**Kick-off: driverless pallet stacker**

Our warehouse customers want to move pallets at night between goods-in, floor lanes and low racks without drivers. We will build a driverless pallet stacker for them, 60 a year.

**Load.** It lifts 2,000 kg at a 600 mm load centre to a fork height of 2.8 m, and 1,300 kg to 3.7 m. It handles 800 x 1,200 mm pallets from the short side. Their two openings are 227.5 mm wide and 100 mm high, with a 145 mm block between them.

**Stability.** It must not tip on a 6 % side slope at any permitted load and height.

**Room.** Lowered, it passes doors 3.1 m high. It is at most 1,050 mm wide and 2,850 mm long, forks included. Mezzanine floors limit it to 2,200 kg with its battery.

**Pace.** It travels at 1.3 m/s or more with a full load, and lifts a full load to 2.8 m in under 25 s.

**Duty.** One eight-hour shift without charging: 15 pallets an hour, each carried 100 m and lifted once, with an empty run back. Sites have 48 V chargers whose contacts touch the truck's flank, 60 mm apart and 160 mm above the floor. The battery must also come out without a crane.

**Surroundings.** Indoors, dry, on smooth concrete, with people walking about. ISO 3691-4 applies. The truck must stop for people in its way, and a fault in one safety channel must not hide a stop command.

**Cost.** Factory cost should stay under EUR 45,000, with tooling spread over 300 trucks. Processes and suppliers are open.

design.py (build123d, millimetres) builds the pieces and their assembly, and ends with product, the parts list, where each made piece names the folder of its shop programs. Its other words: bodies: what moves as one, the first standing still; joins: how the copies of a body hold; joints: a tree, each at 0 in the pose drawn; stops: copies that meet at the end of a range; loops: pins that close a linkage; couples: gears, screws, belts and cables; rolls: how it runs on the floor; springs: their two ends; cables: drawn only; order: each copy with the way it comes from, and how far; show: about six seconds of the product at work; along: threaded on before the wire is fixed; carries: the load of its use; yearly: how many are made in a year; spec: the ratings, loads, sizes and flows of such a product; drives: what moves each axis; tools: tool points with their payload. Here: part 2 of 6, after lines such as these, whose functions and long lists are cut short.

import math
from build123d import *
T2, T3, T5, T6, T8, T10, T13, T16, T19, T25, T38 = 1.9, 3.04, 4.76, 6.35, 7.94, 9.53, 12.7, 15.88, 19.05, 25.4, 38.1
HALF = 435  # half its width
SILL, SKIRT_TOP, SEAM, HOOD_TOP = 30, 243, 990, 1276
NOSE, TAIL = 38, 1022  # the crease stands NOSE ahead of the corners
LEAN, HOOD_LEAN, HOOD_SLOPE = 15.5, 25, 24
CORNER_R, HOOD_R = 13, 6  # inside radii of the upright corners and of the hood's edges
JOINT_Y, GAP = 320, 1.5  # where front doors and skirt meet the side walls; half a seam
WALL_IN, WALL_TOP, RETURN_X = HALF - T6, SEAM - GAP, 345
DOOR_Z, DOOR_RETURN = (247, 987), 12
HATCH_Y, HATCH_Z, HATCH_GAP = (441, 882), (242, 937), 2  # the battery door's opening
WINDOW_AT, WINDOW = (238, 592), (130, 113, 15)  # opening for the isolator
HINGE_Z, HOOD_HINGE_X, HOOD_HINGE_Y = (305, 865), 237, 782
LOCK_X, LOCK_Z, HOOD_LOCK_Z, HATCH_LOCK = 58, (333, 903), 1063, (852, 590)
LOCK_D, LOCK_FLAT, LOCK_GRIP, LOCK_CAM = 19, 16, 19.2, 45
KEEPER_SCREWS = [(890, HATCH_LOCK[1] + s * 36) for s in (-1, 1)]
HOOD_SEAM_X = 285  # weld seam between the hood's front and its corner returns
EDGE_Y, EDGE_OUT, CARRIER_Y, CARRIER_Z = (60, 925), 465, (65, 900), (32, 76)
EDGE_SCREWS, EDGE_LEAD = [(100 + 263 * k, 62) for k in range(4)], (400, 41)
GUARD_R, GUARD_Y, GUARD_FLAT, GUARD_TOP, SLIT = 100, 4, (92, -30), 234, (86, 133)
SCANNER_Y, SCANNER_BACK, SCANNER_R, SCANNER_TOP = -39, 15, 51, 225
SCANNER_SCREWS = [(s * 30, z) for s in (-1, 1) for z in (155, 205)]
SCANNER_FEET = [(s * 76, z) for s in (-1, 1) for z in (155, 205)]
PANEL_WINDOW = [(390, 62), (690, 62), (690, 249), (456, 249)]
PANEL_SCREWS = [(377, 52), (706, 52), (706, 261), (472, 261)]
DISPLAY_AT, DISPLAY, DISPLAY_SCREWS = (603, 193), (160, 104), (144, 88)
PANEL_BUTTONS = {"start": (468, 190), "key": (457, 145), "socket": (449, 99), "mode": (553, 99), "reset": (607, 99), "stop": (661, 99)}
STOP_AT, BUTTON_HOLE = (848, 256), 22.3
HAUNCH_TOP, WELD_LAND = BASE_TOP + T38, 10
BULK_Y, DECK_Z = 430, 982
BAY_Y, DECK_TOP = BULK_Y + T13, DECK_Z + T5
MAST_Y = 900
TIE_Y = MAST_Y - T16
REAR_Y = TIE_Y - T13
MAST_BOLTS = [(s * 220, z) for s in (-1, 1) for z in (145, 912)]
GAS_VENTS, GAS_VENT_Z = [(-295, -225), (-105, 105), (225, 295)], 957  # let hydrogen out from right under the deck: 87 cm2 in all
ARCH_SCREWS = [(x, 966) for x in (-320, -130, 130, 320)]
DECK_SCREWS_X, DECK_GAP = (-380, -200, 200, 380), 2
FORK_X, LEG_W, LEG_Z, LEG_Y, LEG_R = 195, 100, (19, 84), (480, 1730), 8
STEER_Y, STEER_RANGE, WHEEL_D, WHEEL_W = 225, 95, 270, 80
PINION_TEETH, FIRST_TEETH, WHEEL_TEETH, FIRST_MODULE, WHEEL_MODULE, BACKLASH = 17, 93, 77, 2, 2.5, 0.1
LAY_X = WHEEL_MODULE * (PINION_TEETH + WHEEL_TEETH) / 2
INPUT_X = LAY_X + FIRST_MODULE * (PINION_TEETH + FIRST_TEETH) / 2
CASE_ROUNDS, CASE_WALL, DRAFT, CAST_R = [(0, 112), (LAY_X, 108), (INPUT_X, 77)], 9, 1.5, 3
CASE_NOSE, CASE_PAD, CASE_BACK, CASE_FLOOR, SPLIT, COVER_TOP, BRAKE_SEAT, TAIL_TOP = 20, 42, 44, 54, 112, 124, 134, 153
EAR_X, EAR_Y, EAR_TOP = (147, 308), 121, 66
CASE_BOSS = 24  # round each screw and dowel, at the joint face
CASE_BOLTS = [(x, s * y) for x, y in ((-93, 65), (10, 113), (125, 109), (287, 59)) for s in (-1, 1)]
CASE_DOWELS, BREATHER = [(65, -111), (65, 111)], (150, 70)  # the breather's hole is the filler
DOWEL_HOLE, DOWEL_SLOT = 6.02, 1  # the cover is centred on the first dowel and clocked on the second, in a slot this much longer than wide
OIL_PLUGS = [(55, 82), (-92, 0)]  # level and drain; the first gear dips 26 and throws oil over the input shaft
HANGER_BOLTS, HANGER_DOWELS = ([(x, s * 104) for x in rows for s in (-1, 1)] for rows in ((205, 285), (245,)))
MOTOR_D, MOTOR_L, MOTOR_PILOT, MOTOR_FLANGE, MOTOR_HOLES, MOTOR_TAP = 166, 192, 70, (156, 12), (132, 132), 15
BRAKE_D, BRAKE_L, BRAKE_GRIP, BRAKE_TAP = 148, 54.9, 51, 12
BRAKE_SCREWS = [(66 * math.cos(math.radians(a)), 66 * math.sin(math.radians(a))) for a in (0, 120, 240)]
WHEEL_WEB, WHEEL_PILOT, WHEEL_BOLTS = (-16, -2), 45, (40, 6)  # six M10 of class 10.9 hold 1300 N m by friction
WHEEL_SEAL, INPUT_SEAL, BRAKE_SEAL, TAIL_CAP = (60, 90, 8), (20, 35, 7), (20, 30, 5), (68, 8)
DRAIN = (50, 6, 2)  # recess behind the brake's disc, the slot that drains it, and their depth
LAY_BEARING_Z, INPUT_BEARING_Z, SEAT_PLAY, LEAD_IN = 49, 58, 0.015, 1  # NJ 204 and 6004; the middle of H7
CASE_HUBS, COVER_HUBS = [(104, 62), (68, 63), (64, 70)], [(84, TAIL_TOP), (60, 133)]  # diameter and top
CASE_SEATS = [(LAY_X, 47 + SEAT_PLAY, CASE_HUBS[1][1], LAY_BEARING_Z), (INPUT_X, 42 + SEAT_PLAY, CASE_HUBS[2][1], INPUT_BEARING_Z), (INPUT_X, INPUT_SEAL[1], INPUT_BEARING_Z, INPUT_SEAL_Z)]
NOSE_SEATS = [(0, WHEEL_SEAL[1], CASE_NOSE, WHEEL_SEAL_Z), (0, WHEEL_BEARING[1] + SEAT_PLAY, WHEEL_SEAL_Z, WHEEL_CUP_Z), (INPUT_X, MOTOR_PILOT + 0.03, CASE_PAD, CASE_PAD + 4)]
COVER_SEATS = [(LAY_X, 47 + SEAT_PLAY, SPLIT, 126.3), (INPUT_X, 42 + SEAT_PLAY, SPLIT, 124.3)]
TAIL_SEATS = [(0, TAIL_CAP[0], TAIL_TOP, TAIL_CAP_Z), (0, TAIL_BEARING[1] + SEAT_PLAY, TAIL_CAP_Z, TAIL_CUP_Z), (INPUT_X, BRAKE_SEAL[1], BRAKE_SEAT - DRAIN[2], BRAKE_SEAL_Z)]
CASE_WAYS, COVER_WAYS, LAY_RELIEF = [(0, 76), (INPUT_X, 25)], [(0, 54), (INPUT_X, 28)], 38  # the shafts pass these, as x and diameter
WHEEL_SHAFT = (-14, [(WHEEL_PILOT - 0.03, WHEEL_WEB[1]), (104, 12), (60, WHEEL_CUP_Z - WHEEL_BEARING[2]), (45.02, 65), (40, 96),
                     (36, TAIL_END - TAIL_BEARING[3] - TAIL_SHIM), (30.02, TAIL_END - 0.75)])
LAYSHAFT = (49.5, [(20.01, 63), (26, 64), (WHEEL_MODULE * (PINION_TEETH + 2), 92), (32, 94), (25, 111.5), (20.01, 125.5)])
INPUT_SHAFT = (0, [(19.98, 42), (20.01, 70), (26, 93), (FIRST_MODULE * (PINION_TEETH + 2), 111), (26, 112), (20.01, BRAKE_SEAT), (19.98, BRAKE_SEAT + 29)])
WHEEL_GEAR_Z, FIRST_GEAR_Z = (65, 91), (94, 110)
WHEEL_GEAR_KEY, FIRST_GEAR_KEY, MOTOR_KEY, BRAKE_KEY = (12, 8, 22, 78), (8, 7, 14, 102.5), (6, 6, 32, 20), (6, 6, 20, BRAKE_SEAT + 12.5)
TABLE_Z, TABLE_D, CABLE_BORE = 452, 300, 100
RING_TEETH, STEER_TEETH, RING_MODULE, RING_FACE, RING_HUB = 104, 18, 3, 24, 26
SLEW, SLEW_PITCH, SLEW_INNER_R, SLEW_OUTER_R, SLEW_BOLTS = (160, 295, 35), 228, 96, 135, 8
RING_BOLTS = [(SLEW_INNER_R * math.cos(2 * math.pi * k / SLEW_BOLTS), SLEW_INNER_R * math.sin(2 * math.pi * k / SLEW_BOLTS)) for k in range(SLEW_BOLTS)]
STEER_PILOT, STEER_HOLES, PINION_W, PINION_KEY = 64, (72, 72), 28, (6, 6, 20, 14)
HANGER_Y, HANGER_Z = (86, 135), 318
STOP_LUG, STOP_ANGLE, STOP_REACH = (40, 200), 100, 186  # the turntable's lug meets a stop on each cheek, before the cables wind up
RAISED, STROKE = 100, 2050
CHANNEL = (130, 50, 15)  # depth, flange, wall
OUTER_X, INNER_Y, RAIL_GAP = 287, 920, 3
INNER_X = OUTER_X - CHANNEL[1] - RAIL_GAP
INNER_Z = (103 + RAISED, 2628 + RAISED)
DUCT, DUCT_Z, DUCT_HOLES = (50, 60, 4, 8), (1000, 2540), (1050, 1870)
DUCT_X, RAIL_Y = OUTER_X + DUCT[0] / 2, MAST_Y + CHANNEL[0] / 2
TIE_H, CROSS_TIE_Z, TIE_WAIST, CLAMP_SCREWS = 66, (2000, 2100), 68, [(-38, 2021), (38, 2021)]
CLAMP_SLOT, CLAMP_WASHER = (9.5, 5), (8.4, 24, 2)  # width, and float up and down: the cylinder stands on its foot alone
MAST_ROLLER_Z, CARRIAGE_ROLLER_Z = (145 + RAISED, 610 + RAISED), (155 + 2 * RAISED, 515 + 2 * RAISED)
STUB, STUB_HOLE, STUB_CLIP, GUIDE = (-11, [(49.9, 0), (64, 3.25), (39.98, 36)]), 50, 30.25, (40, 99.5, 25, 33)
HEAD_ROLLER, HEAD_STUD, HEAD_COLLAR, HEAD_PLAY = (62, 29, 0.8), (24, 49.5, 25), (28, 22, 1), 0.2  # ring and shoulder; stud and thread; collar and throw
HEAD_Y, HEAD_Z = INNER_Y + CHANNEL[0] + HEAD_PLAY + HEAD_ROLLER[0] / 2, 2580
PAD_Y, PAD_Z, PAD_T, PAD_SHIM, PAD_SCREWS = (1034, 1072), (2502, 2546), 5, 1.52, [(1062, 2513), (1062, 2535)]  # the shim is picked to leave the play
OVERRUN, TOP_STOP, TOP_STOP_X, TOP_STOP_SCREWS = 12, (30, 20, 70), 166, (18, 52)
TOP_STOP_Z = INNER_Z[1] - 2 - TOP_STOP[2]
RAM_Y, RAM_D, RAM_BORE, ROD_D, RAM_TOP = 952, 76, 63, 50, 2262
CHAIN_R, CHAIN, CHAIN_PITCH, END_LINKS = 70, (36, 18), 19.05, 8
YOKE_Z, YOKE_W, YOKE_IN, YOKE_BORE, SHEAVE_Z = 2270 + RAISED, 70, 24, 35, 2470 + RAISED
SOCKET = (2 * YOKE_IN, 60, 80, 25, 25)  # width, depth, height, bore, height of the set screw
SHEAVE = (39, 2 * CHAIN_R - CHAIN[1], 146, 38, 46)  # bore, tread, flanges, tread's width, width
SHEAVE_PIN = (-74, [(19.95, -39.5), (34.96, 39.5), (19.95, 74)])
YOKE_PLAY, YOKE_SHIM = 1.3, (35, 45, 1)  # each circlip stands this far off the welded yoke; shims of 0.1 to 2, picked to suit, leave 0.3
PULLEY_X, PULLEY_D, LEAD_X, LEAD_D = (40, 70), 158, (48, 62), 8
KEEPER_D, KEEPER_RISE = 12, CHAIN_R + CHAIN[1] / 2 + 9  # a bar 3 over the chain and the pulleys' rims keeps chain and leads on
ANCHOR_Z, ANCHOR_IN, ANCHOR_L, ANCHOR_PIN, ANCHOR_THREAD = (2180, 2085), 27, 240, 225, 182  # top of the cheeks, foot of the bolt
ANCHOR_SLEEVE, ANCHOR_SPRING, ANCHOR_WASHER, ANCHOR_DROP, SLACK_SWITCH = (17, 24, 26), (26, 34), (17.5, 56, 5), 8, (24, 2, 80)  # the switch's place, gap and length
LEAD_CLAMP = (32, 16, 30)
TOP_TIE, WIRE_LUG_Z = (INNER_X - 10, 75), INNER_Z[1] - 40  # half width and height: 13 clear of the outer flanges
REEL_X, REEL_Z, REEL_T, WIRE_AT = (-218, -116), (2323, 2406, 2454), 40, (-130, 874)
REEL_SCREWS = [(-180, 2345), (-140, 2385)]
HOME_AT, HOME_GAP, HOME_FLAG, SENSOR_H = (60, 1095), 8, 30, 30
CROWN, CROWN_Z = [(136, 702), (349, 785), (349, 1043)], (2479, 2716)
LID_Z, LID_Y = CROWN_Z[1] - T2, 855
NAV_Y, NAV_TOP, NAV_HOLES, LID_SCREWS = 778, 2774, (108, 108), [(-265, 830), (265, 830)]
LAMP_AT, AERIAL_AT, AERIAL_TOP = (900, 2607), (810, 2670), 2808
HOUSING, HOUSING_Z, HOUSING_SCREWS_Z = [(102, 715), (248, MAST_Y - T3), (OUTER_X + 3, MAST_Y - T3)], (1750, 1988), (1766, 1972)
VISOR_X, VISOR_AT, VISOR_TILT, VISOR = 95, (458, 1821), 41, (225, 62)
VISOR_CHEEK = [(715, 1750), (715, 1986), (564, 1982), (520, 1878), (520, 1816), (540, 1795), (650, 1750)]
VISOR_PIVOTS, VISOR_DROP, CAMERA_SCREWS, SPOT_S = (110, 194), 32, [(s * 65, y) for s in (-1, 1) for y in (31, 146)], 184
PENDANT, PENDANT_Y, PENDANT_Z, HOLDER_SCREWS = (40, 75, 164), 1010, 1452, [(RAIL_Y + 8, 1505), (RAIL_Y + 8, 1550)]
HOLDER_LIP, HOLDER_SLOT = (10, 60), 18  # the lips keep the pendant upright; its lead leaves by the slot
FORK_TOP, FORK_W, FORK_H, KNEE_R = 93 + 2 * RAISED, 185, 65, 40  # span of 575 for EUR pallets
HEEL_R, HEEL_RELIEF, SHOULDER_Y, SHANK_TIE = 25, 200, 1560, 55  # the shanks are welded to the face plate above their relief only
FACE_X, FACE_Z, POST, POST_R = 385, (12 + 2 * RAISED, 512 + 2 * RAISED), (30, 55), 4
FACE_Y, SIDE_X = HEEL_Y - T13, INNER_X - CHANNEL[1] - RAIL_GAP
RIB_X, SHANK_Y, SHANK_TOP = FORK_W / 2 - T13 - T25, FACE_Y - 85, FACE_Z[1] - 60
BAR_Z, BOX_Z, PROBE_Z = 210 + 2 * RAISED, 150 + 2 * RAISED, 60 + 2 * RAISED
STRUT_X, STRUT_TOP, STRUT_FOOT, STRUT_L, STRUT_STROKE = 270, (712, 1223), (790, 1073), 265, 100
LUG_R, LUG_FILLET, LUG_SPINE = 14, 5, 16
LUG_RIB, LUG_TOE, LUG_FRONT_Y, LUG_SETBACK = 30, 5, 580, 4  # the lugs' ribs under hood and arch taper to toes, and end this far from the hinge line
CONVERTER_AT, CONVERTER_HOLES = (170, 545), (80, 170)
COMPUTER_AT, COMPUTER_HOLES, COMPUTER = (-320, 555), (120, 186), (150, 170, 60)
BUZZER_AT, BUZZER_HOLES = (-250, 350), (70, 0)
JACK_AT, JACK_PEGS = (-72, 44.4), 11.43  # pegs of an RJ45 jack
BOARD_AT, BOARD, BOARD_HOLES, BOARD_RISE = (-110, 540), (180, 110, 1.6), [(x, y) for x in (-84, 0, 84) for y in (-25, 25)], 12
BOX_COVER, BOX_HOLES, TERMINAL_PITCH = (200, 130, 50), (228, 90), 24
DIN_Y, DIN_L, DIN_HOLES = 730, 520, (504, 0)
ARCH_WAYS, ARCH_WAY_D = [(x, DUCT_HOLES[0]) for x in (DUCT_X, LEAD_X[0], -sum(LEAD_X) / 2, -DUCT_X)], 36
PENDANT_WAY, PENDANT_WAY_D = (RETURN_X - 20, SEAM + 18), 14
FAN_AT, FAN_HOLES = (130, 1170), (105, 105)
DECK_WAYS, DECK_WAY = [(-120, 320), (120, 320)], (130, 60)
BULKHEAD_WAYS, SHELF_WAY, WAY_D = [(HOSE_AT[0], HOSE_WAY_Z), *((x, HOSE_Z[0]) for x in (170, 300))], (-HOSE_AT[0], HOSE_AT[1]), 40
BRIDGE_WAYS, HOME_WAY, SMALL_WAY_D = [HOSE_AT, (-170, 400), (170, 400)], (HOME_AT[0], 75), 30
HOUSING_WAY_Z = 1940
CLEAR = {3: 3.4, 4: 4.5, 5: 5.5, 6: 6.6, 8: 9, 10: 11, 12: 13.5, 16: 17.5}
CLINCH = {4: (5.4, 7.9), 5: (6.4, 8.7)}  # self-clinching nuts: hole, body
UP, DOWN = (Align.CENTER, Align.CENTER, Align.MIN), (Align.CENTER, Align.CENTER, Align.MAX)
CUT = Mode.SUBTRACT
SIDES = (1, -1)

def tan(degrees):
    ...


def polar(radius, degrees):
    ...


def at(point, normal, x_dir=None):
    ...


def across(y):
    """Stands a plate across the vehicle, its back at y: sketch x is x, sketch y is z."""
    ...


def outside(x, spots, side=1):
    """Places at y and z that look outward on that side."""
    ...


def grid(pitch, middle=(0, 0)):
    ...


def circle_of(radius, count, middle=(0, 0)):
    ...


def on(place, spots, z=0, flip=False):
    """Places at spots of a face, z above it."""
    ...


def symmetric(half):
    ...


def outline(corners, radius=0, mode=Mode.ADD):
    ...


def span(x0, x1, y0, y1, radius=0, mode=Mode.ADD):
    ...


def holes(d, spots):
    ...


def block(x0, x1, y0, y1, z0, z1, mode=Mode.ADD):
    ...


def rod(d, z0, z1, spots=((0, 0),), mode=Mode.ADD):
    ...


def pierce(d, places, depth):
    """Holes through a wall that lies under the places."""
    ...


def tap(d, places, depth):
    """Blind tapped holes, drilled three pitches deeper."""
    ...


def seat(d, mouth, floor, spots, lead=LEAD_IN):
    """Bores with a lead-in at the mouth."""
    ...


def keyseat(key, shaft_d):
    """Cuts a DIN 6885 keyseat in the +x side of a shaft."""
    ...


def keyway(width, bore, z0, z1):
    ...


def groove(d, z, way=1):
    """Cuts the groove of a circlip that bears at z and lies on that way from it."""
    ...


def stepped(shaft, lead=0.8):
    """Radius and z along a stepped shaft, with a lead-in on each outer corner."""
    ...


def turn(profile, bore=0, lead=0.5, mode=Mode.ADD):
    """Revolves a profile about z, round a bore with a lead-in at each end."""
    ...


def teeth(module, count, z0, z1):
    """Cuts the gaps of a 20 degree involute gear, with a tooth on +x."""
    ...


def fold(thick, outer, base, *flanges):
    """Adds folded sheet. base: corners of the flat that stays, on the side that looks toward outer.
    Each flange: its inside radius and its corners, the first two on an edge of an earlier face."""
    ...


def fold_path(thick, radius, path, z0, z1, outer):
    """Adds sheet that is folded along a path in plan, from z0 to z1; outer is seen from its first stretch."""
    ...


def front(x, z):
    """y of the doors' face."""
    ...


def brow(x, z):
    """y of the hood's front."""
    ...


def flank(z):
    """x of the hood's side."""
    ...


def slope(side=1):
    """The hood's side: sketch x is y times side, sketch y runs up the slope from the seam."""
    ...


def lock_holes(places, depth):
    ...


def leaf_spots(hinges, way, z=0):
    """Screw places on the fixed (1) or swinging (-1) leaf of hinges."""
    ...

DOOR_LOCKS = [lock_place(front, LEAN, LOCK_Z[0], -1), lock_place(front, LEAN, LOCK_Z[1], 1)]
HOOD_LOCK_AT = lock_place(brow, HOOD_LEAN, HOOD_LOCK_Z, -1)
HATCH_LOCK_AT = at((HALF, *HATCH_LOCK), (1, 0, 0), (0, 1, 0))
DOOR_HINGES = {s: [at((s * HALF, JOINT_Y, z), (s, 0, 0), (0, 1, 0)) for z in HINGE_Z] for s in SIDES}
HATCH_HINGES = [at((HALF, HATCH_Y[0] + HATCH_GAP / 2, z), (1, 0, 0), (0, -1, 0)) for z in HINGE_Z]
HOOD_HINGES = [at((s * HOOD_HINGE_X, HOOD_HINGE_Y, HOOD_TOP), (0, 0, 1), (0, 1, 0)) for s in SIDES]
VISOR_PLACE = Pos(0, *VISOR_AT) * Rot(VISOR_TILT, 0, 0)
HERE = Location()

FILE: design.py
def guard_ring(high):
    """An arc of 120 degrees with short straight ends, which meet the skirt."""
    tangent = polar(GUARD_R, -30)
    run = (GUARD_FLAT[1] - GUARD_Y - tangent[1] - T3 / 2) / math.sin(math.radians(60))
    end = (tangent[0] + polar(run, 60)[0], tangent[1] + polar(run, 60)[1])
    fold_path(T3, GUARD_R - T3, [end, (0, -2 * GUARD_R), (-end[0], end[1])], 0, high, (1, -1, 0))


def make_guard_top():
    with BuildPart() as guard:
        guard_ring(GUARD_TOP - T3 - SLIT[1])
        with BuildSketch():  # window for the scanner's display
            outline([(0, 0), polar(2 * GUARD_R, -104), polar(2 * GUARD_R, -76)])
        extrude(amount=61, mode=CUT)
    return guard.part


def make_guard_foot():
    with BuildPart() as guard:
        guard_ring(SLIT[0] - SILL - T3)
    return guard.part


def make_guard_cap():
    with BuildPart() as cap:
        with BuildSketch():
            Circle(GUARD_R)
            span(-GUARD_R, GUARD_R, GUARD_FLAT[1] - GUARD_Y, GUARD_R, mode=CUT)
        extrude(amount=T3)
    return cap.part


def make_scanner_bracket():
    foot, back, x = GUARD_FLAT[1] + T6, SCANNER_BACK, SCANNER_R + 4
    with BuildPart() as bracket:
        fold_path(T3, 3.5, symmetric([(GUARD_FLAT[0] - 3, foot), (x, foot), (x, back)]), 140, 220, (0, -1, 0))
        pierce(CLEAR[6], on(across(foot), SCANNER_FEET), T3)
        pierce(CLEAR[5], on(across(back), SCANNER_SCREWS), T3)
    return bracket.part


def keeper_edges(face, lean, z):
    """y of a keeper's front, on which the cover shuts, and of its back, behind which the cam turns."""
    stretch = math.hypot(1, tan(lean), NOSE / HALF)
    return face(LOCK_X + T6 / 2, z) + (T2 + 0.1) * stretch, face(LOCK_X - T6 / 2, z) + (LOCK_GRIP - 0.1) * stretch


def make_lower_keeper():
    top, inner = LOCK_Z[0] - 35, GUARD_FLAT[1] + T6
    (a, b), (c, d) = keeper_edges(front, LEAN, SKIRT_TOP + 4), keeper_edges(front, LEAN, top)
    with BuildPart() as keeper:
        with BuildSketch():
            outline([(inner, SCANNER_TOP + 3), (b, SCANNER_TOP + 3), (b, SKIRT_TOP + 4), (d, top), (c, top), (a, SKIRT_TOP + 4), (a, SKIRT_TOP), (inner, SKIRT_TOP)])
        extrude(amount=T6)
    return keeper.part


def deck_keeper(face, lean, tip, root):
    knee = tip + (root - tip) * 0.6
    (a, b), (c, d), e = keeper_edges(face, lean, tip), keeper_edges(face, lean, knee), front(LOCK_X, DECK_TOP) + 8
    with BuildPart() as keeper:
        with BuildSketch():
            outline([(a, tip), (b, tip), (d, knee), (e + 35, root), (e, root), (c, knee)])
        extrude(amount=T6)
    return keeper.part


def make_upper_keeper():
    return deck_keeper(front, LEAN, LOCK_Z[1] + 24, DECK_Z)


def make_hood_keeper():
    return deck_keeper(brow, HOOD_LEAN, HOOD_LOCK_Z - 38, DECK_TOP)


def front_door(side):
    low, high = DOOR_Z

    def post(x, back=0):
        return [(side * x, front(max(x, GAP), z) + back, z) for z in DOOR_Z]

    depth = DOOR_RETURN if side > 0 else DOOR_RETURN + 0.2
    flanges = [(CORNER_R, [*post(HALF), (side * HALF, JOINT_Y - GAP, high), (side * HALF, JOINT_Y - GAP, low)]), (2, [*post(GAP), *post(GAP, depth)[::-1]])]
    if side < 0:  # the lip behind the locked door
        flanges.append((2, [*post(GAP, depth), *post(-14, depth + 1.4)[::-1]]))
    with BuildPart() as door:
        fold(T2, (0, -1, 0), [*post(GAP), *post(HALF)[::-1]], *flanges)
        pierce(CLEAR[6], leaf_spots(DOOR_HINGES[side], -1), T2)
        if side > 0:
            lock_holes(DOOR_LOCKS, T2)
            with BuildSketch(Plane.YZ.offset(HALF)):
                with Locations(WINDOW_AT):
                    RectangleRounded(*WINDOW)
            extrude(amount=-T2, mode=CUT)
    return door.part


def make_lock_door():
    return front_door(1)


def make_far_door():
    return front_door(-1)


def make_battery_door():
    with BuildPart() as door:
        with BuildSketch(Plane.YZ.offset(WALL_IN)):
            span(HATCH_Y[0] + HATCH_GAP, HATCH_Y[1] - HATCH_GAP, HATCH_Z[0] + HATCH_GAP, HATCH_Z[1] - HATCH_GAP, 2)
        extrude(amount=T6)
        pierce(6, leaf_spots(HATCH_HINGES, -1), T6)
        lock_holes([HATCH_LOCK_AT], T6)
    return door.part


def make_door_keeper():
    y, z = KEEPER_SCREWS[0][0], HATCH_LOCK[1]
    with BuildPart() as keeper:
        with BuildSketch():
            span(y - 16, y + 10, z - 46, z + 46, 3)
            holes(5, KEEPER_SCREWS)
        extrude(amount=T13)
    return keeper.part


def make_hood():  # the three seams in its front are welded shut and dressed, but drawn as they leave the brake
    top, low, back = HOOD_TOP, SEAM + 2, HOOD_HINGE_Y - GAP

    def nose(x, z):
        return x, brow(x, z), z

    flanges = []
    for s in SIDES:
        upper, lower = nose(s * flank(top), top), nose(s * flank(low), low)
        inner, seam = s * 0.3, s * (HOOD_SEAM_X - 0.4)
        flanges += [
            (HOOD_R, [upper, (upper[0], back, top), (lower[0], back, low), lower]),
            (HOOD_R + 2, [upper, lower, nose(s * HOOD_SEAM_X, low), nose(s * HOOD_SEAM_X, top - 5)]),
            (HOOD_R, [nose(inner, top), nose(seam, top), nose(seam, low), nose(inner, low)]),
        ]
    with BuildPart() as hood:
        fold(T2, (0, 0, 1), [(-flank(top), back, top), nose(-flank(top), top), nose(0, top), nose(flank(top), top), (flank(top), back, top)], *flanges)
        pierce(CLEAR[6], leaf_spots(HOOD_HINGES, -1), T2)
        lock_holes([HOOD_LOCK_AT], T2)
        with BuildSketch(Plane(slope())):
            outline(PANEL_WINDOW, 5)
        extrude(amount=T2 + 1, both=True, mode=CUT)
        pierce(CLEAR[4], on(slope(), PANEL_SCREWS), T2)
    return hood.part


def make_control_panel():
    (a, b), (c, _), (_, d), (e, _) = PANEL_SCREWS
    with BuildPart() as panel:
        with BuildSketch():
            outline([(a - 14, b - 9), (c + 10, b - 9), (c + 10, d + 9), (e - 30, d + 9)], 4)
            holes(CLINCH[4][0], PANEL_SCREWS)
            holes(BUTTON_HOLE, PANEL_BUTTONS.values())
            holes(CLEAR[3], grid(DISPLAY_SCREWS, DISPLAY_AT))
            with Locations(DISPLAY_AT):
                RectangleRounded(DISPLAY[0] - 30, DISPLAY[1] - 20, 2, mode=CUT)
        extrude(amount=T3)
    return panel.part


def make_arch():
    top, low, y0, y1 = HOOD_TOP, SEAM + 2, HOOD_HINGE_Y + GAP, TIE_Y + T5
    with BuildPart() as arch:
        fold(T2, (0, 0, 1), [(x, y, top) for x, y in symmetric([(flank(top), y0), (flank(top), y1)])],
             *((HOOD_R, [(s * flank(top), y0, top), (s * flank(top), y1, top), (s * flank(low), y1, low), (s * flank(low), y0, low)]) for s in SIDES))
        pierce(CLEAR[6], leaf_spots(HOOD_HINGES, 1), T2)
        pierce(BUTTON_HOLE, [slope(s) * Pos(s * STOP_AT[0], STOP_AT[1]) for s in SIDES], T2)
    return arch.part


def make_arch_plate():
    inset, top, low, lap = T2 / math.cos(math.radians(HOOD_SLOPE)), HOOD_TOP - T2, SEAM + 2, ARCH_SCREWS[0][1] - 14
    with BuildPart() as plate:
        with BuildSketch() as face:
            outline(symmetric([(RETURN_X - 5, lap), (RETURN_X - 5, low), (flank(low) - inset, low), (flank(top) - inset, top)]))
            fillet(face.vertices().group_by(Axis.Y)[-1], HOOD_R + 0.5)
            for vent in GAS_VENTS:
                span(*vent, lap - 20, DECK_Z, 8, CUT)
            holes(CLEAR[8], ARCH_SCREWS)
            holes(ARCH_WAY_D, ARCH_WAYS)
            holes(PENDANT_WAY_D, [PENDANT_WAY])
            holes(4, grid(FAN_HOLES, FAN_AT))
            for k in range(-4, 5):  # the fan's grille
                with Locations((FAN_AT[0], FAN_AT[1] + 12 * k)):
                    SlotOverall(2 * round(math.sqrt(57**2 - (12 * k) ** 2)), 7, mode=CUT)
        extrude(amount=T5)
    return plate.part


def eye_lug(corners, roots=()):
    """A plate with a tapped eye at the origin. The inside corners at roots are rounded."""
    with BuildPart() as lug:
        with BuildSketch() as face:
            Circle(LUG_R)
            outline(corners)
            for root in roots:
                fillet(face.vertices().sort_by_distance(root)[0], LUG_FILLET)
            holes(6, [(0, 0)])
        extrude(amount=T6)
    return lug.part


def make_hood_lug():  # its rib is stitch-welded under the hood's top and leads the gas spring's thrust to the hinge
    front, back, top = LUG_FRONT_Y - STRUT_TOP[0], HOOD_HINGE_Y - LUG_SETBACK - STRUT_TOP[0], HOOD_TOP - T2 - STRUT_TOP[1]
    roots = [(s * LUG_R, top - LUG_RIB) for s in SIDES]
    return eye_lug([(-LUG_R, 0), (LUG_R, 0), roots[0], (back, top - LUG_TOE), (back, top), (front, top), (front, top - LUG_TOE), roots[1]], roots)


def make_arch_lug():  # runs up the arch's plate and forward under its top to the hinge; the corner is clipped for the arch's weld
    front, back, top = HOOD_HINGE_Y + LUG_SETBACK - STRUT_FOOT[0], TIE_Y - STRUT_FOOT[0], HOOD_TOP - T2 - STRUT_FOOT[1]
    roots = [(back - LUG_SPINE, z) for z in (top - LUG_RIB, LUG_R)]
    return eye_lug([(0, -LUG_R), (back, -LUG_R), (back, top - LUG_TOE), (back - LUG_TOE, top), (front, top), (front, top - LUG_TOE), *roots, (0, LUG_R)], roots)


def make_edge_carrier():
    with BuildPart() as carrier:
        with BuildSketch():
            span(*CARRIER_Y, *CARRIER_Z, 2)
            holes(CLEAR[6], EDGE_SCREWS)
            holes(10, [EDGE_LEAD])
        extrude(amount=T3)
    return carrier.part


def make_deck():
    def lip(x):
        return x, front(x, DECK_TOP) + T2 + 0.25

    with BuildPart() as deck:
        with BuildSketch():
            outline(symmetric([(20, lip(20)[1] + 20), lip(20), lip(HALF - 30), (WALL_IN - DECK_GAP, lip(HALF)[1] + 20), (WALL_IN - DECK_GAP, TIE_Y)]))
            holes(CLEAR[6], [(x, y) for x in DECK_SCREWS_X for y in (BULK_Y + T13 / 2, REAR_Y + T13 / 2)])
            for way in DECK_WAYS:  # cables and cooling air
                with Locations(way):
                    SlotOverall(*DECK_WAY, mode=CUT)
            holes(5, [*grid(CONVERTER_HOLES, CONVERTER_AT), *grid(COMPUTER_HOLES, COMPUTER_AT), *grid(BUZZER_HOLES, BUZZER_AT), *grid(BOX_HOLES, BOARD_AT), *grid(DIN_HOLES, (0, DIN_Y))])
            holes(3, [(BOARD_AT[0] + x, BOARD_AT[1] + y) for x, y in BOARD_HOLES])
        extrude(amount=T5)
    return deck.part


def make_controller_board():
    with BuildPart() as board:
        with BuildSketch():
            Rectangle(*BOARD[:2])
            holes(3.2, BOARD_HOLES)
            holes(3.25, [(JACK_AT[0] + s * JACK_PEGS / 2, JACK_AT[1]) for s in (-1, 1)])
        extrude(amount=BOARD[2])
    return board.part


def make_controller_cover():
    wide, long, high = BOX_COVER
    path = symmetric([(wide / 2 + 25, T2), (wide / 2, T2), (wide / 2, high)])
    faces = [[(a[0], -long / 2, a[1]), (a[0], long / 2, a[1]), (b[0], long / 2, b[1]), (b[0], -long / 2, b[1])] for a, b in zip(path, path[1:])]
    with BuildPart() as cover:
        fold(T2, (0, 0, 1), faces[0], *((2, face) for face in faces[1:]))
        pierce(CLEAR[5], on(HERE, grid(BOX_HOLES), T2), T2)
    return cover.part


# ---------------------------------------------------------------- drive unit and steering

SPOT_FACE = 28  # seats of the cover's screws
MOTOR_SCREWS = grid(MOTOR_HOLES, (INPUT_X, 0))
WHEEL_GEAR = (WHEEL_GEAR_Z[0], [(WHEEL_MODULE * (WHEEL_TEETH + 2), WHEEL_GEAR_Z[1])])
FIRST_GEAR = (FIRST_GEAR_Z[0], [(FIRST_MODULE * (FIRST_TEETH + 2), FIRST_GEAR_Z[1]), (28, SPLIT)])
RING_GEAR = (0, [(RING_MODULE * (RING_TEETH + 2), RING_FACE), (SLEW_PITCH - 6, RING_HUB), (SLEW[0] - 0.06, RING_HUB + 5)])
STEER_PINION = (0, [(RING_MODULE * (STEER_TEETH + 2), PINION_W)])
# The two large gears are shrunk on. Their fits carry 1100 and 310 N m, against peaks of 790 and 175; the keys back them up.
WHEEL_GEAR_BORE, FIRST_GEAR_BORE = 39.94, 24.96
# The steering pinions slide on by hand, so no force passes the bearings of motor or encoder. Each is keyed, held by a circlip and bonded against
# play; the bond shears at 380 N m, against 65 rated and a peak of 130.
PINION_BORE = 20.03


def pear(z, inset):
    """The gearcase's outline at z: three rounds and the tangents between them."""
    rounds = [(x, r - inset) for x, r in CASE_ROUNDS]
    turns = [math.degrees(math.acos((a[1] - b[1]) / (b[0] - a[0]))) for a, b in zip(rounds, rounds[1:])]

    def point(k, angle):
        return rounds[k][0] + polar(rounds[k][1], angle)[0], polar(rounds[k][1], angle)[1]

    with BuildSketch(Plane.XY.offset(z)) as face:
        with BuildLine():
            ThreePointArc(point(0, turns[0]), point(0, 180), point(0, -turns[0]))
            ThreePointArc(point(2, turns[1]), point(2, 0), point(2, -turns[1]))
            for s in SIDES:
                Line(point(0, s * turns[0]), point(1, s * turns[0]))
                ThreePointArc(point(1, s * turns[0]), point(1, s * sum(turns) / 2), point(1, s * turns[1]))
                Line(point(1, s * turns[1]), point(2, s * turns[1]))
        make_face()
    return face.sketch.face()


def drafted(inset, wide_z, narrow_z, mode=Mode.ADD):
    loft([pear(wide_z, inset), pear(narrow_z, inset + abs(wide_z - narrow_z) * tan(DRAFT))], ruled=True, mode=mode)


def boss(d, wide_z, narrow_z, spots):
    high = abs(wide_z - narrow_z)
    with Locations(*on(HERE, spots, wide_z, narrow_z < wide_z)):
        Cone(d / 2, d / 2 - high * tan(DRAFT), high, align=UP)


def hub(d, root_z, top_z, x, y=0):
    """A drafted boss with a fillet at its root."""
    way, r = math.copysign(1, top_z - root_z), d / 2
    with BuildSketch(Plane.XZ) as section:
        outline([(0, root_z - way), (r + CAST_R + 0.2, root_z - way), (r + CAST_R + 0.2, root_z), (r, root_z), (r - abs(top_z - root_z) * tan(DRAFT), top_z), (0, top_z)])
        fillet(section.vertices().sort_by_distance((r, root_z))[0], CAST_R)
    add(Pos(x, y) * Solid.revolve(section.sketch.face(), 360, Axis.Z))


def gearcase_casting(stock=0):
    """The case as cast in ductile iron, with stock on its joint face and on the motor's pad."""
    with BuildPart() as case:
        drafted(-stock * tan(DRAFT), SPLIT + stock, CASE_BACK)
        boss(CASE_BOSS + 2 * stock * tan(DRAFT), SPLIT + stock, CASE_BACK + 4, [*CASE_BOLTS, *CASE_DOWELS])
        fillet(case.edges().filter_by(lambda edge: edge.geom_type not in (GeomType.LINE, GeomType.CIRCLE) and edge.bounding_box().size.Z > 40), CAST_R)
        with BuildSketch(Plane.XY.offset(EAR_TOP)):
            span(*EAR_X, -EAR_Y, EAR_Y, 14)
        extrude(amount=CASE_PAD - stock - EAR_TOP, taper=DRAFT)
        hub(WHEEL_SEAL[1] + 22, CASE_BACK, CASE_NOSE, 0)
        drafted(CASE_WALL - stock * tan(DRAFT), SPLIT + stock, CASE_FLOOR, CUT)
        fillet(case.edges().filter_by_position(Axis.Z, CASE_FLOOR - 0.01, CASE_FLOOR + 0.01), CAST_R)
        for (x, _), (d, top) in zip(CASE_ROUNDS, CASE_HUBS):
            hub(d, CASE_FLOOR, top, x)
        for spot in MOTOR_SCREWS[:2]:  # keep the motor's lower screws out of the oil
            hub(22, CASE_FLOOR, EAR_TOP + 2, *spot)
    return case.part


def make_gearcase():
    with BuildPart() as case:
        add(gearcase_casting())
        for x, d, mouth, floor in (*CASE_SEATS, *NOSE_SEATS):
            seat(d, mouth, floor, [(x, 0)])
        for x, d in CASE_WAYS:
            rod(d, CASE_NOSE, SPLIT, [(x, 0)], CUT)
        rod(LAY_RELIEF, LAY_BEARING_Z - 1, SPLIT, [(LAY_X, 0)], CUT)
        rod(12, CASE_PAD, EAR_TOP, HANGER_BOLTS, CUT)
        tap(8, on(HERE, MOTOR_SCREWS, CASE_PAD, True), MOTOR_TAP)
        tap(8, on(HERE, CASE_BOLTS, SPLIT), 18)
        seat(5.99, SPLIT, SPLIT - 12, CASE_DOWELS, 0.5)
        rod(5.8, SPLIT - 14, SPLIT, CASE_DOWELS, CUT)
        seat(7.99, CASE_PAD, EAR_TOP, HANGER_DOWELS, 0.5)
    return case.part


def cover_casting(stock=0):
    with BuildPart() as cover:
        drafted(-stock * tan(DRAFT), SPLIT - stock, COVER_TOP)
        boss(CASE_BOSS + 2 * stock * tan(DRAFT), SPLIT - stock, COVER_TOP + 1 + stock, [*CASE_BOLTS, *CASE_DOWELS])
        boss(28, COVER_TOP, COVER_TOP + 1 + stock, [*OIL_PLUGS, BREATHER])
        for (x, _), (d, top) in zip(CASE_ROUNDS, [*COVER_HUBS, (BRAKE_D - 2, BRAKE_SEAT + stock)]):
            hub(d, COVER_TOP, top, x)
    return cover.part


def make_gearcase_cover():
    recess, slot, deep = DRAIN
    with BuildPart() as cover:
        add(cover_casting())
        rod(recess, BRAKE_SEAT - deep, BRAKE_SEAT, [(INPUT_X, 0)], CUT)
        block(INPUT_X - BRAKE_D / 2 - 2, INPUT_X, -slot / 2, slot / 2, BRAKE_SEAT - deep, BRAKE_SEAT, CUT)
        for x, d, mouth, floor in (*COVER_SEATS, *TAIL_SEATS):
            seat(d, mouth, floor, [(x, 0)])
        for x, d in COVER_WAYS:
            rod(d, SPLIT, TAIL_TOP, [(x, 0)], CUT)
        rod(LAY_RELIEF, SPLIT, COVER_SEATS[0][3] + 1, [(LAY_X, 0)], CUT)
        rod(SPOT_FACE, COVER_TOP + 1, BRAKE_SEAT, CASE_BOLTS, CUT)
        rod(CLEAR[8], SPLIT, BRAKE_SEAT, CASE_BOLTS, CUT)
        seat(DOWEL_HOLE, SPLIT, BRAKE_SEAT, CASE_DOWELS[:1], 0.5)
        with BuildSketch(Plane.XY.offset(SPLIT)):
            with Locations(CASE_DOWELS[1]):
                SlotCenterToCenter(DOWEL_SLOT, DOWEL_HOLE, rotation=90)
        extrude(amount=BRAKE_SEAT - SPLIT, mode=CUT)
        chamfer(cover.edges(Select.LAST).group_by(Axis.Z)[0], 0.5)
        rod(12, SPLIT, BRAKE_SEAT, [*OIL_PLUGS, BREATHER], CUT)
        tap(6, on(Pos(INPUT_X, 0), BRAKE_SCREWS, BRAKE_SEAT), BRAKE_TAP)
    return cover.part


def make_wheel_shaft():
    with BuildPart() as shaft:
        turn(stepped(WHEEL_SHAFT))
        groove(40, WHEEL_GEAR_Z[1])
        keyseat(WHEEL_GEAR_KEY, 40)
        rod(10, WHEEL_WEB[1], WHEEL_SHAFT[1][1][1], circle_of(*WHEEL_BOLTS), CUT)
        tap(12, [Pos(0, 0, WHEEL_SHAFT[1][-1][1])], 26)
    return shaft.part


def make_layshaft():
    with BuildPart() as shaft:
        turn(stepped(LAYSHAFT))
        teeth(WHEEL_MODULE, PINION_TEETH, LAYSHAFT[1][1][1], LAYSHAFT[1][2][1])
        keyseat(FIRST_GEAR_KEY, 25)
    return shaft.part


def make_input_shaft():
    with BuildPart() as shaft:
        turn(stepped(INPUT_SHAFT))
        teeth(FIRST_MODULE, PINION_TEETH, INPUT_SHAFT[1][2][1], INPUT_SHAFT[1][3][1])
        groove(20, BRAKE_SEAT + 25)
        keyseat(MOTOR_KEY, 20)
        keyseat(BRAKE_KEY, 20)
    return shaft.part


def make_wheel_gear():
    with BuildPart() as gear:
        turn(stepped(WHEEL_GEAR), WHEEL_GEAR_BORE)
        teeth(WHEEL_MODULE, WHEEL_TEETH, *WHEEL_GEAR_Z)
        keyway(WHEEL_GEAR_KEY[0], 40, *WHEEL_GEAR_Z)
    return gear.part


def make_first_gear():
    with BuildPart() as gear:
        turn(stepped(FIRST_GEAR, 0.3), FIRST_GEAR_BORE, 0.3)
        teeth(FIRST_MODULE, FIRST_TEETH, *FIRST_GEAR_Z)
        keyway(FIRST_GEAR_KEY[0], 25, FIRST_GEAR_Z[0], SPLIT)
    return gear.part


def make_ring_gear():
    with BuildPart() as gear:
        turn(stepped(RING_GEAR), CABLE_BORE)
        teeth(RING_MODULE, RING_TEETH, 0, RING_FACE)
        rod(CLEAR[10], 0, RING_HUB, RING_BOLTS, CUT)
    return gear.part


def make_steering_pinion():
    with BuildPart() as gear:
        turn(stepped(STEER_PINION), PINION_BORE)
        teeth(RING_MODULE, STEER_TEETH, 0, PINION_W)
        keyway(PINION_KEY[0], 20, 0, PINION_W)
    return gear.part


def make_turntable():
    with BuildPart() as table:
        with BuildSketch():
            Circle(TABLE_D / 2)
            holes(CABLE_BORE, [(0, 0)])
            holes(10, RING_BOLTS)
        extrude(amount=T16)
    return table.part

def make_hanger():
    with BuildPart() as hanger:
        with BuildSketch():
            span(*HANGER_Y, HANGER_Z, TABLE_Z)
            holes(CLEAR[12], [(y, WHEEL_D / 2 + x) for x, y in HANGER_BOLTS if y > 0])
            holes(8.02, [(y, WHEEL_D / 2 + x) for x, y in HANGER_DOWELS if y > 0])
        extrude(amount=T16)
    return hanger.part


def make_hanger_gusset():
    high = TABLE_Z - HANGER_Z
    with BuildPart() as gusset:
        with BuildSketch():
            outline([(0, 0), (0, high), (-85, high), (-85, high - 15), (-15, 0)])
        extrude(amount=T13)
    return gusset.part


def make_steering_lug():
    with BuildPart() as lug:
        with BuildSketch():
            span(-STOP_LUG[0] / 2, STOP_LUG[0] / 2, HANGER_Y[1], STOP_LUG[1])
        extrude(amount=T10)
    return lug.part


# ---------------------------------------------------------------- mast

# The outer channel is tapped on both flanges, so that it serves left and right
HOUSING_TAPS = [at((CHANNEL[2] / 2 + 1, s * CHANNEL[0] / 2, z - HAUNCH_TOP), (0, s, 0)) for s in SIDES for z in HOUSING_SCREWS_Z]


def channel(length):
    """Mast channel, its back on x = 0."""
    deep, flange, wall = CHANNEL
    block(0, flange, -deep / 2, deep / 2, 0, length)
    block(wall, flange, wall - deep / 2, deep / 2 - wall, 0, length, CUT)


def make_outer_channel():
    with BuildPart() as rail:
        channel(LID_Z - HAUNCH_TOP)
        tap(6, HOUSING_TAPS, 11)
    return rail.part


def inner_channel(side):
    length, off = INNER_Z[1] - INNER_Z[0], side * (INNER_Y - MAST_Y)
    with BuildPart() as rail:
        channel(length)
        pierce(STUB_HOLE, [at((0, off, z - INNER_Z[0]), (1, 0, 0)) for z in MAST_ROLLER_Z], CHANNEL[2])
    return rail.part


def make_near_channel():
    return inner_channel(1)


def make_far_channel():
    return inner_channel(-1)


def duct(cable_holes, screws=()):
    wide, deep, wall, radius = DUCT
    with BuildPart() as box:
        with BuildSketch():
            RectangleRounded(wide, deep, radius)
            RectangleRounded(wide - 2 * wall, deep - 2 * wall, radius - wall, mode=CUT)
        extrude(amount=DUCT_Z[1] - DUCT_Z[0])
        pierce(SMALL_WAY_D, [at((0, -deep / 2, z - DUCT_Z[0]), (0, 1, 0)) for z in cable_holes], wall)
        if screws:
            pierce(4, outside(wide / 2, [(y - RAIL_Y, z - DUCT_Z[0]) for y, z in screws]), wall)
    return box.part


def make_near_duct():  # stiffens the upright and carries the crown's cables
    return duct(DUCT_HOLES[:1], HOLDER_SCREWS)


def make_far_duct():
    return duct(DUCT_HOLES)


def make_mast_tie():
    with BuildPart() as tie:
        with BuildSketch():
            Rectangle(2 * OUTER_X - 16, TIE_H)
            holes(16, [(x, 0) for x in sorted({x for x, _ in MAST_BOLTS})])
        extrude(amount=T16)
    return tie.part


def cross_tie_plate(pilots=()):
    low, high = CROSS_TIE_Z
    with BuildPart() as tie:
        with BuildSketch():
            span(-OUTER_X, OUTER_X, low, high)
            span(-ANCHOR_IN, ANCHOR_IN, low + TIE_WAIST, high + 30, 12, CUT)
            if pilots:
                holes(CLEAR[8], pilots)
        extrude(amount=T16)
    return tie.part


def make_cross_tie():
    with BuildPart() as tie:
        add(cross_tie_plate())
        with BuildSketch():
            with Locations(*CLAMP_SCREWS):
                SlotCenterToCenter(2 * CLAMP_SLOT[1], CLAMP_SLOT[0], rotation=90)
        extrude(amount=T16, mode=CUT)
    return tie.part


def make_anchor_cheek():
    top, nose, tie = ANCHOR_Z[0], RAM_Y - CHAIN_R - 30, CROSS_TIE_Z[1]
    with BuildPart() as cheek:
        with BuildSketch():
            outline([(nose, top), (nose, tie - 20), (TIE_Y - 12, tie - 62), (TIE_Y, tie - 62), (TIE_Y, tie), (MAST_Y + 12, tie), (MAST_Y + 12, top)])
        extrude(amount=T10)
    return cheek.part


CLAMP_X, CLAMP_Y = -sum(LEAD_X) / 2, LEAD_CLAMP[1] / 2
CLAMP_TAP = at((CLAMP_X, CLAMP_Y, T19 / 2), (0, -1, 0))


def make_anchor_seat():
    wide, back = ANCHOR_IN + T10, MAST_Y + 12 - RAM_Y + CHAIN_R
    with BuildPart() as plate:
        with BuildSketch():
            span(-wide, wide, -30, back, 2)
            span(CLAMP_X - 12, 0, CLAMP_Y, back, 2)  # carries the clamp of the carriage's leads
            holes(17, [(0, 0)])
        extrude(amount=T19)
        tap(5, [CLAMP_TAP], 12)
    return plate.part


def make_head_tie():
    inner = OUTER_X - CHANNEL[1]
    with BuildPart() as tie:
        with BuildSketch():
            outline(symmetric([(130, 710), (320, 790), (OUTER_X, MAST_Y), (inner, MAST_Y), (inner - 20, LID_Y)]))
            holes(108, [(0, NAV_Y)])
            holes(CLEAR[5], grid(NAV_HOLES, (0, NAV_Y)))
            holes(6, LID_SCREWS)
        extrude(amount=T16)
    return tie.part


HEAD_SEAT = (HEAD_Y, HEAD_Z - HEAD_COLLAR[2])


def head_plate(bore):
    root, tip = MAST_Y + CHANNEL[0], HEAD_Y + HEAD_ROLLER[0] / 2
    with BuildPart() as bracket:
        with BuildSketch():
            outline([(root, PAD_Z[0] - 10), (PAD_Y[1] + 15, PAD_Z[0] - 10), (tip, PAD_Z[1]), (tip, HEAD_Z + 30), (root, HEAD_Z + 70)])
            holes(bore, [HEAD_SEAT])
            holes(5, PAD_SCREWS)
        extrude(amount=T25)
    return bracket.part


def make_head_bracket():  # stands on the outer channel's rear flange
    return head_plate(HEAD_COLLAR[0])


def pad_plate(thick):
    with BuildPart() as pad:
        with BuildSketch():
            span(*PAD_Y, *PAD_Z, 3)
            holes(CLEAR[5], PAD_SCREWS)
        extrude(amount=thick)
    return pad.part


def make_side_pad():
    return pad_plate(PAD_T)


def make_pad_shim():
    return pad_plate(PAD_SHIM)


def make_reel_bracket():
    with BuildPart() as bracket:
        with BuildSketch():
            span(-OUTER_X + 20, REEL_X[1] - 2, REEL_Z[0] + 2, REEL_Z[1] - 2, 3)
            holes(CLEAR[5], REEL_SCREWS)
        extrude(amount=T6)
    return bracket.part


def make_foot_tie():  # passes behind the cylinder
    with BuildPart() as tie:
        with BuildSketch():
            span(-INNER_X, INNER_X, INNER_Y, INNER_Y + CHANNEL[0] + 10)
            span(-70, 70, MAST_Y - 50, RAM_Y + RAM_D / 2 + 8, 30, CUT)
            for s in SIDES:  # the carriage's rollers clear it by 16
                span(s * (SIDE_X - 3), s * (INNER_X - CHANNEL[2] + 3), INNER_Y + 30, INNER_Y + CHANNEL[0] - 30, 3, CUT)
            holes(22, [(0, RAM_Y + CHAIN_R + 1)])  # the chain's anchor is drawn down into it
        extrude(amount=T16)
    return tie.part


TOP_STOP_HOLES = [(s * TOP_STOP_X, TOP_STOP_Z + z - INNER_Z[1]) for s in SIDES for z in TOP_STOP_SCREWS]
TOP_STOP_TAPS = [at((0, -TOP_STOP[1] / 2, z), (0, -1, 0)) for z in TOP_STOP_SCREWS]


def make_top_tie():  # stands on the front flanges, so that the carriage slides in past it
    with BuildPart() as tie:
        with BuildSketch():
            span(-TOP_TIE[0], TOP_TIE[0], -TOP_TIE[1], 0, 4)
            holes(CLEAR[10], TOP_STOP_HOLES)
        extrude(amount=T16)
    return tie.part


def make_carriage_stop():
    with BuildPart() as buffer:
        Box(*TOP_STOP, align=UP)
        pierce(10, TOP_STOP_TAPS, TOP_STOP[1])
    return buffer.part


def make_wire_lug():  # the height encoder's wire hangs in it
    long = INNER_Y - T16 - WIRE_AT[1]
    return eye_lug([(0, -LUG_R), (long, -LUG_R), (long, LUG_R), (0, LUG_R)])


def make_yoke_cheek():
    with BuildPart() as cheek:
        with BuildSketch():
            span(-YOKE_W / 2, YOKE_W / 2, YOKE_Z - SHEAVE_Z, INNER_Z[1] - SHEAVE_Z)
            span(-YOKE_W, INNER_Y - RAM_Y, INNER_Z[1] - TOP_TIE[1] - SHEAVE_Z, INNER_Z[1], mode=CUT)
            holes(YOKE_BORE, [(0, 0)])
            holes(KEEPER_D + 0.2, [(0, KEEPER_RISE)])
        extrude(amount=T10)
    return cheek.part


def make_chain_keeper():
    with BuildPart() as bar:
        rod(KEEPER_D, 0, 2 * PULLEY_X[1])
    return bar.part


def make_rod_socket():
    wide, deep, high, bore, screw_z = SOCKET
    with BuildPart() as socket:
        Box(wide, deep, high, align=UP)
        rod(bore, 0, high, mode=CUT)
        with Locations(at((0, deep / 2, screw_z), (0, 1, 0))):
            Cylinder(4, deep / 2, align=DOWN, mode=CUT)
    return socket.part


def make_roller_stub():  # welded round its collar and, from behind, inside its hole
    with BuildPart() as stub:
        turn(stepped(STUB))
        groove(40, STUB_CLIP)
    return stub.part


SHEAVE_CLIP, PULLEY_CLIP = YOKE_IN + T10 + YOKE_PLAY, PULLEY_X[1] + 0.3
SHEAVE_BLANK, PULLEY_BLANK, PULLEY_BORE = (-SHEAVE[4] / 2, [(SHEAVE[2], SHEAVE[4] / 2)]), (PULLEY_X[0], [(PULLEY_D, PULLEY_X[1])]), 20.15
SHEAVE_GROOVES = [(SHEAVE[1], -SHEAVE[3] / 2, SHEAVE[3] / 2)]
PULLEY_GROOVES = [(2 * CHAIN_R - LEAD_D, x - LEAD_D / 2 - 0.5, x + LEAD_D / 2 + 0.5) for x in LEAD_X]


def grooved_wheel(blank, bore, grooves):
    with BuildPart() as wheel:
        turn(stepped(blank), bore)
        with BuildSketch(Plane.XZ):
            for root, z0, z1 in grooves:
                span(root / 2, root, z0, z1)
        revolve(axis=Axis.Z, mode=CUT)
    return wheel.part


def make_sheave():
    return grooved_wheel(SHEAVE_BLANK, SHEAVE[0], SHEAVE_GROOVES)


def make_cable_pulley():
    return grooved_wheel(PULLEY_BLANK, PULLEY_BORE, PULLEY_GROOVES)


def make_sheave_pin():
    with BuildPart() as pin:
        turn(stepped(SHEAVE_PIN))
        for s in SIDES:
            groove(35, s * SHEAVE_CLIP, s)
            groove(20, s * PULLEY_CLIP, s)
    return pin.part


def make_crown():
    with BuildPart() as crown:
        fold_path(T2, 2, symmetric(CROWN[::-1]), CROWN_Z[0], LID_Z, (1, 0, 0))
        for s in SIDES:
            pierce(BUTTON_HOLE, outside(CROWN[2][0], [LAMP_AT], s), T2)
        pierce(BUTTON_HOLE, outside(CROWN[2][0], [AERIAL_AT], -1), T2)
    return crown.part


def make_crown_lid():  # open behind for the inner mast
    inner = OUTER_X - CHANNEL[1] + 3
    with BuildPart() as lid:
        with BuildSketch():
            outline(symmetric([*CROWN, (inner, CROWN[2][1]), (inner, MAST_Y), (inner - 23, LID_Y)]))
            holes(108, [(0, NAV_Y)])
            holes(CLEAR[5], grid(NAV_HOLES, (0, NAV_Y)))
            holes(CLEAR[6], LID_SCREWS)
        extrude(amount=T2)
    return lid.part


HOUSING_SCREWS = [(s * (OUTER_X - CHANNEL[2] / 2 - 1), z) for s in SIDES for z in HOUSING_SCREWS_Z]
HOUSING_WAYS = [across(HOUSING[0][1]) * Pos(0, HOUSING_WAY_Z),
                *(at((-(x0 + x1) / 2, (y0 + y1) / 2, DUCT_HOLES[1]), (y0 - y1, x0 - x1, 0)) for (x0, y0), (x1, y1) in [HOUSING[:2]])]


def make_sensor_housing():
    with BuildPart() as housing:
        fold_path(T3, 3.5, symmetric(HOUSING[::-1]), *HOUSING_Z, (0, -1, 0))
        pierce(CLEAR[6], on(across(HOUSING[1][1]), HOUSING_SCREWS), T3)
        pierce(WAY_D, HOUSING_WAYS, T3)
    return housing.part


def visor_point(s, up):
    """y and z of a point s along the visor's top and up from it."""
    point = (VISOR_PLACE * Pos(0, s, up)).position
    return point.Y, point.Z


def make_visor_cheek():
    pivot, reach = visor_point(VISOR_PIVOTS[0], -VISOR_DROP), VISOR_PIVOTS[1] - VISOR_PIVOTS[0]
    with BuildPart() as cheek:
        with BuildSketch() as face:
            outline(VISOR_CHEEK)
            fillet(face.vertices().filter_by(lambda v: v.X < VISOR_CHEEK[0][0] - 1), 12)
            holes(CLEAR[5], [pivot])
            with BuildLine(mode=Mode.PRIVATE) as swing:  # the camera is aimed in this slot
                CenterArc(pivot, reach, VISOR_TILT - 20, 40)
            SlotArc(swing.edge(), CLEAR[5], mode=CUT)
        extrude(amount=T3)
    return cheek.part


def make_visor():
    long, deep = VISOR
    with BuildPart() as visor:
        fold(T3, (0, 0, 1), [(x, y, 0) for x, y in symmetric([(VISOR_X, 0), (VISOR_X, long)])],
             *((3.5, [(s * VISOR_X, 0, 0), (s * VISOR_X, long, 0), (s * VISOR_X, long, -deep), (s * VISOR_X, 0, -deep)]) for s in SIDES))
        pierce(CLEAR[5], on(HERE, [*CAMERA_SCREWS, *grid((22, 0), (0, SPOT_S + 22))]), T3)
        for s in SIDES:
            pierce(CLINCH[5][0], outside(VISOR_X, [(y, -VISOR_DROP) for y in VISOR_PIVOTS], s), T3)
    return visor.part


def make_pendant_holder():
    x, y0, y1 = OUTER_X + DUCT[0], PENDANT_Y - T2 - 0.5, PENDANT_Y + PENDANT[1] + T2 + 0.5
    low, high, out = PENDANT_Z - T2, PENDANT_Z + 125, x + PENDANT[0] + 2 * T2 + 0.5
    (screw_y, z0), (_, z1) = HOLDER_SCREWS
    lip, lip_z = HOLDER_LIP[0], (low + 12, low + 12 + HOLDER_LIP[1])
    with BuildPart() as holder:
        fold(T2, (-1, 0, 0), [(x, screw_y - 14, z0 - 14), (x, y0 + 8, z0 - 14), (x, y0 + 8, low), (x, y1, low), (x, y1, high), (x, screw_y - 14, high)],
             (2, [(x, y0, low), (x, y1 - 8, low), (out - 4, y1 - 8, low), (out - 4, y0, low)]),
             (2, [(x + 8, y0, low), (out, y0, low), (out, y0, high), (x + 8, y0, high)]),
             (2, [(x, y1, low + 8), (x, y1, high), (out, y1, high), (out, y1, low + 8)]),
             *((2, [(out, y, lip_z[0]), (out, y, lip_z[1]), (out, y + s * lip, lip_z[1]), (out, y + s * lip, lip_z[0])]) for y, s in ((y0, 1), (y1, -1))))
        pierce(CLEAR[4], outside(x, HOLDER_SCREWS), T2)
        with BuildSketch(Plane.XY.offset(low)):
            with Locations((x + T2 + PENDANT[0], PENDANT_Y + PENDANT[1] / 2)):
                SlotCenterToCenter(PENDANT[0], HOLDER_SLOT)
        extrude(amount=T2, mode=CUT)
    return holder.part


# ---------------------------------------------------------------- carriage and forks


def make_face_plate():
    half = FORK_W / 2 + GAP
    with BuildPart() as plate:
        with BuildSketch():
            span(POST[0] - FACE_X, FACE_X - POST[0], *FACE_Z)
            for x in (FORK_X, -FORK_X):  # the forks' heels pass here, free of it
                span(x - half, x + half, 0, FORK_TOP + 7, 4, CUT)
            holes(20, [(0, PROBE_Z)])
            holes(5, [*grid((44, 0), (0, PROBE_Z)), *grid((0, 80), (0, BOX_Z))])
        extrude(amount=T13)
    return plate.part


def make_carriage_post():
    with BuildPart() as post:
        with BuildSketch():
            RectangleRounded(*POST, POST_R)
        extrude(amount=FACE_Z[1] - FACE_Z[0])
    return post.part


def make_carriage_side():  # stands on a fork's shank tie; its nose meets the stop on the top tie
    y, (low, high), foot = INNER_Y + CHANNEL[0] / 2, CARRIAGE_ROLLER_Z, FORK_TOP + T19
    nose, edge, ledge = INNER_Y + 9, INNER_Y + TOP_STOP[1] + 4, TOP_STOP_Z - (STROKE - RAISED) - OVERRUN
    with BuildPart() as side:
        with BuildSketch():
            outline([(edge, foot), (FACE_Y, foot), (FACE_Y, FACE_Z[1] - 10), (y + 60, high + 48), (edge, high + 48), (edge, ledge), (nose, ledge), (nose, ledge - 40), (edge, ledge - 80)])
            holes(STUB_HOLE, [(y, low), (y, high)])
        extrude(amount=T19)
    return side.part


def make_shank_tie():  # leads the thrust of a fork's heel from both shanks into the carriage's side
    with BuildPart() as tie:
        with BuildSketch():
            span(-RIB_X, RIB_X, SHANK_Y, SHANK_Y + SHANK_TIE)
        extrude(amount=T19)
    return tie.part


def make_home_flag():
    with BuildPart() as flag:
        with BuildSketch():
            span(-HOME_FLAG / 2, HOME_FLAG / 2, HOME_AT[1] - HOME_FLAG / 2, FACE_Y)
        extrude(amount=T6)
    return flag.part


def make_anchor_bar():  # 65 MPa under the chain's pull
    y = RAM_Y + CHAIN_R
    with BuildPart() as bar:
        with BuildSketch():
            span(T19 - SIDE_X, SIDE_X - T19, y - 25, SHANK_Y - 12)
            span(-90, 90, y - 25, FACE_Y)
            holes(17, [(0, y)])
            holes(12, [(0, y + SLACK_SWITCH[0])])
            holes(25, [(s * sum(LEAD_X) / 2, y) for s in SIDES])
        extrude(amount=T38)
    return bar.part
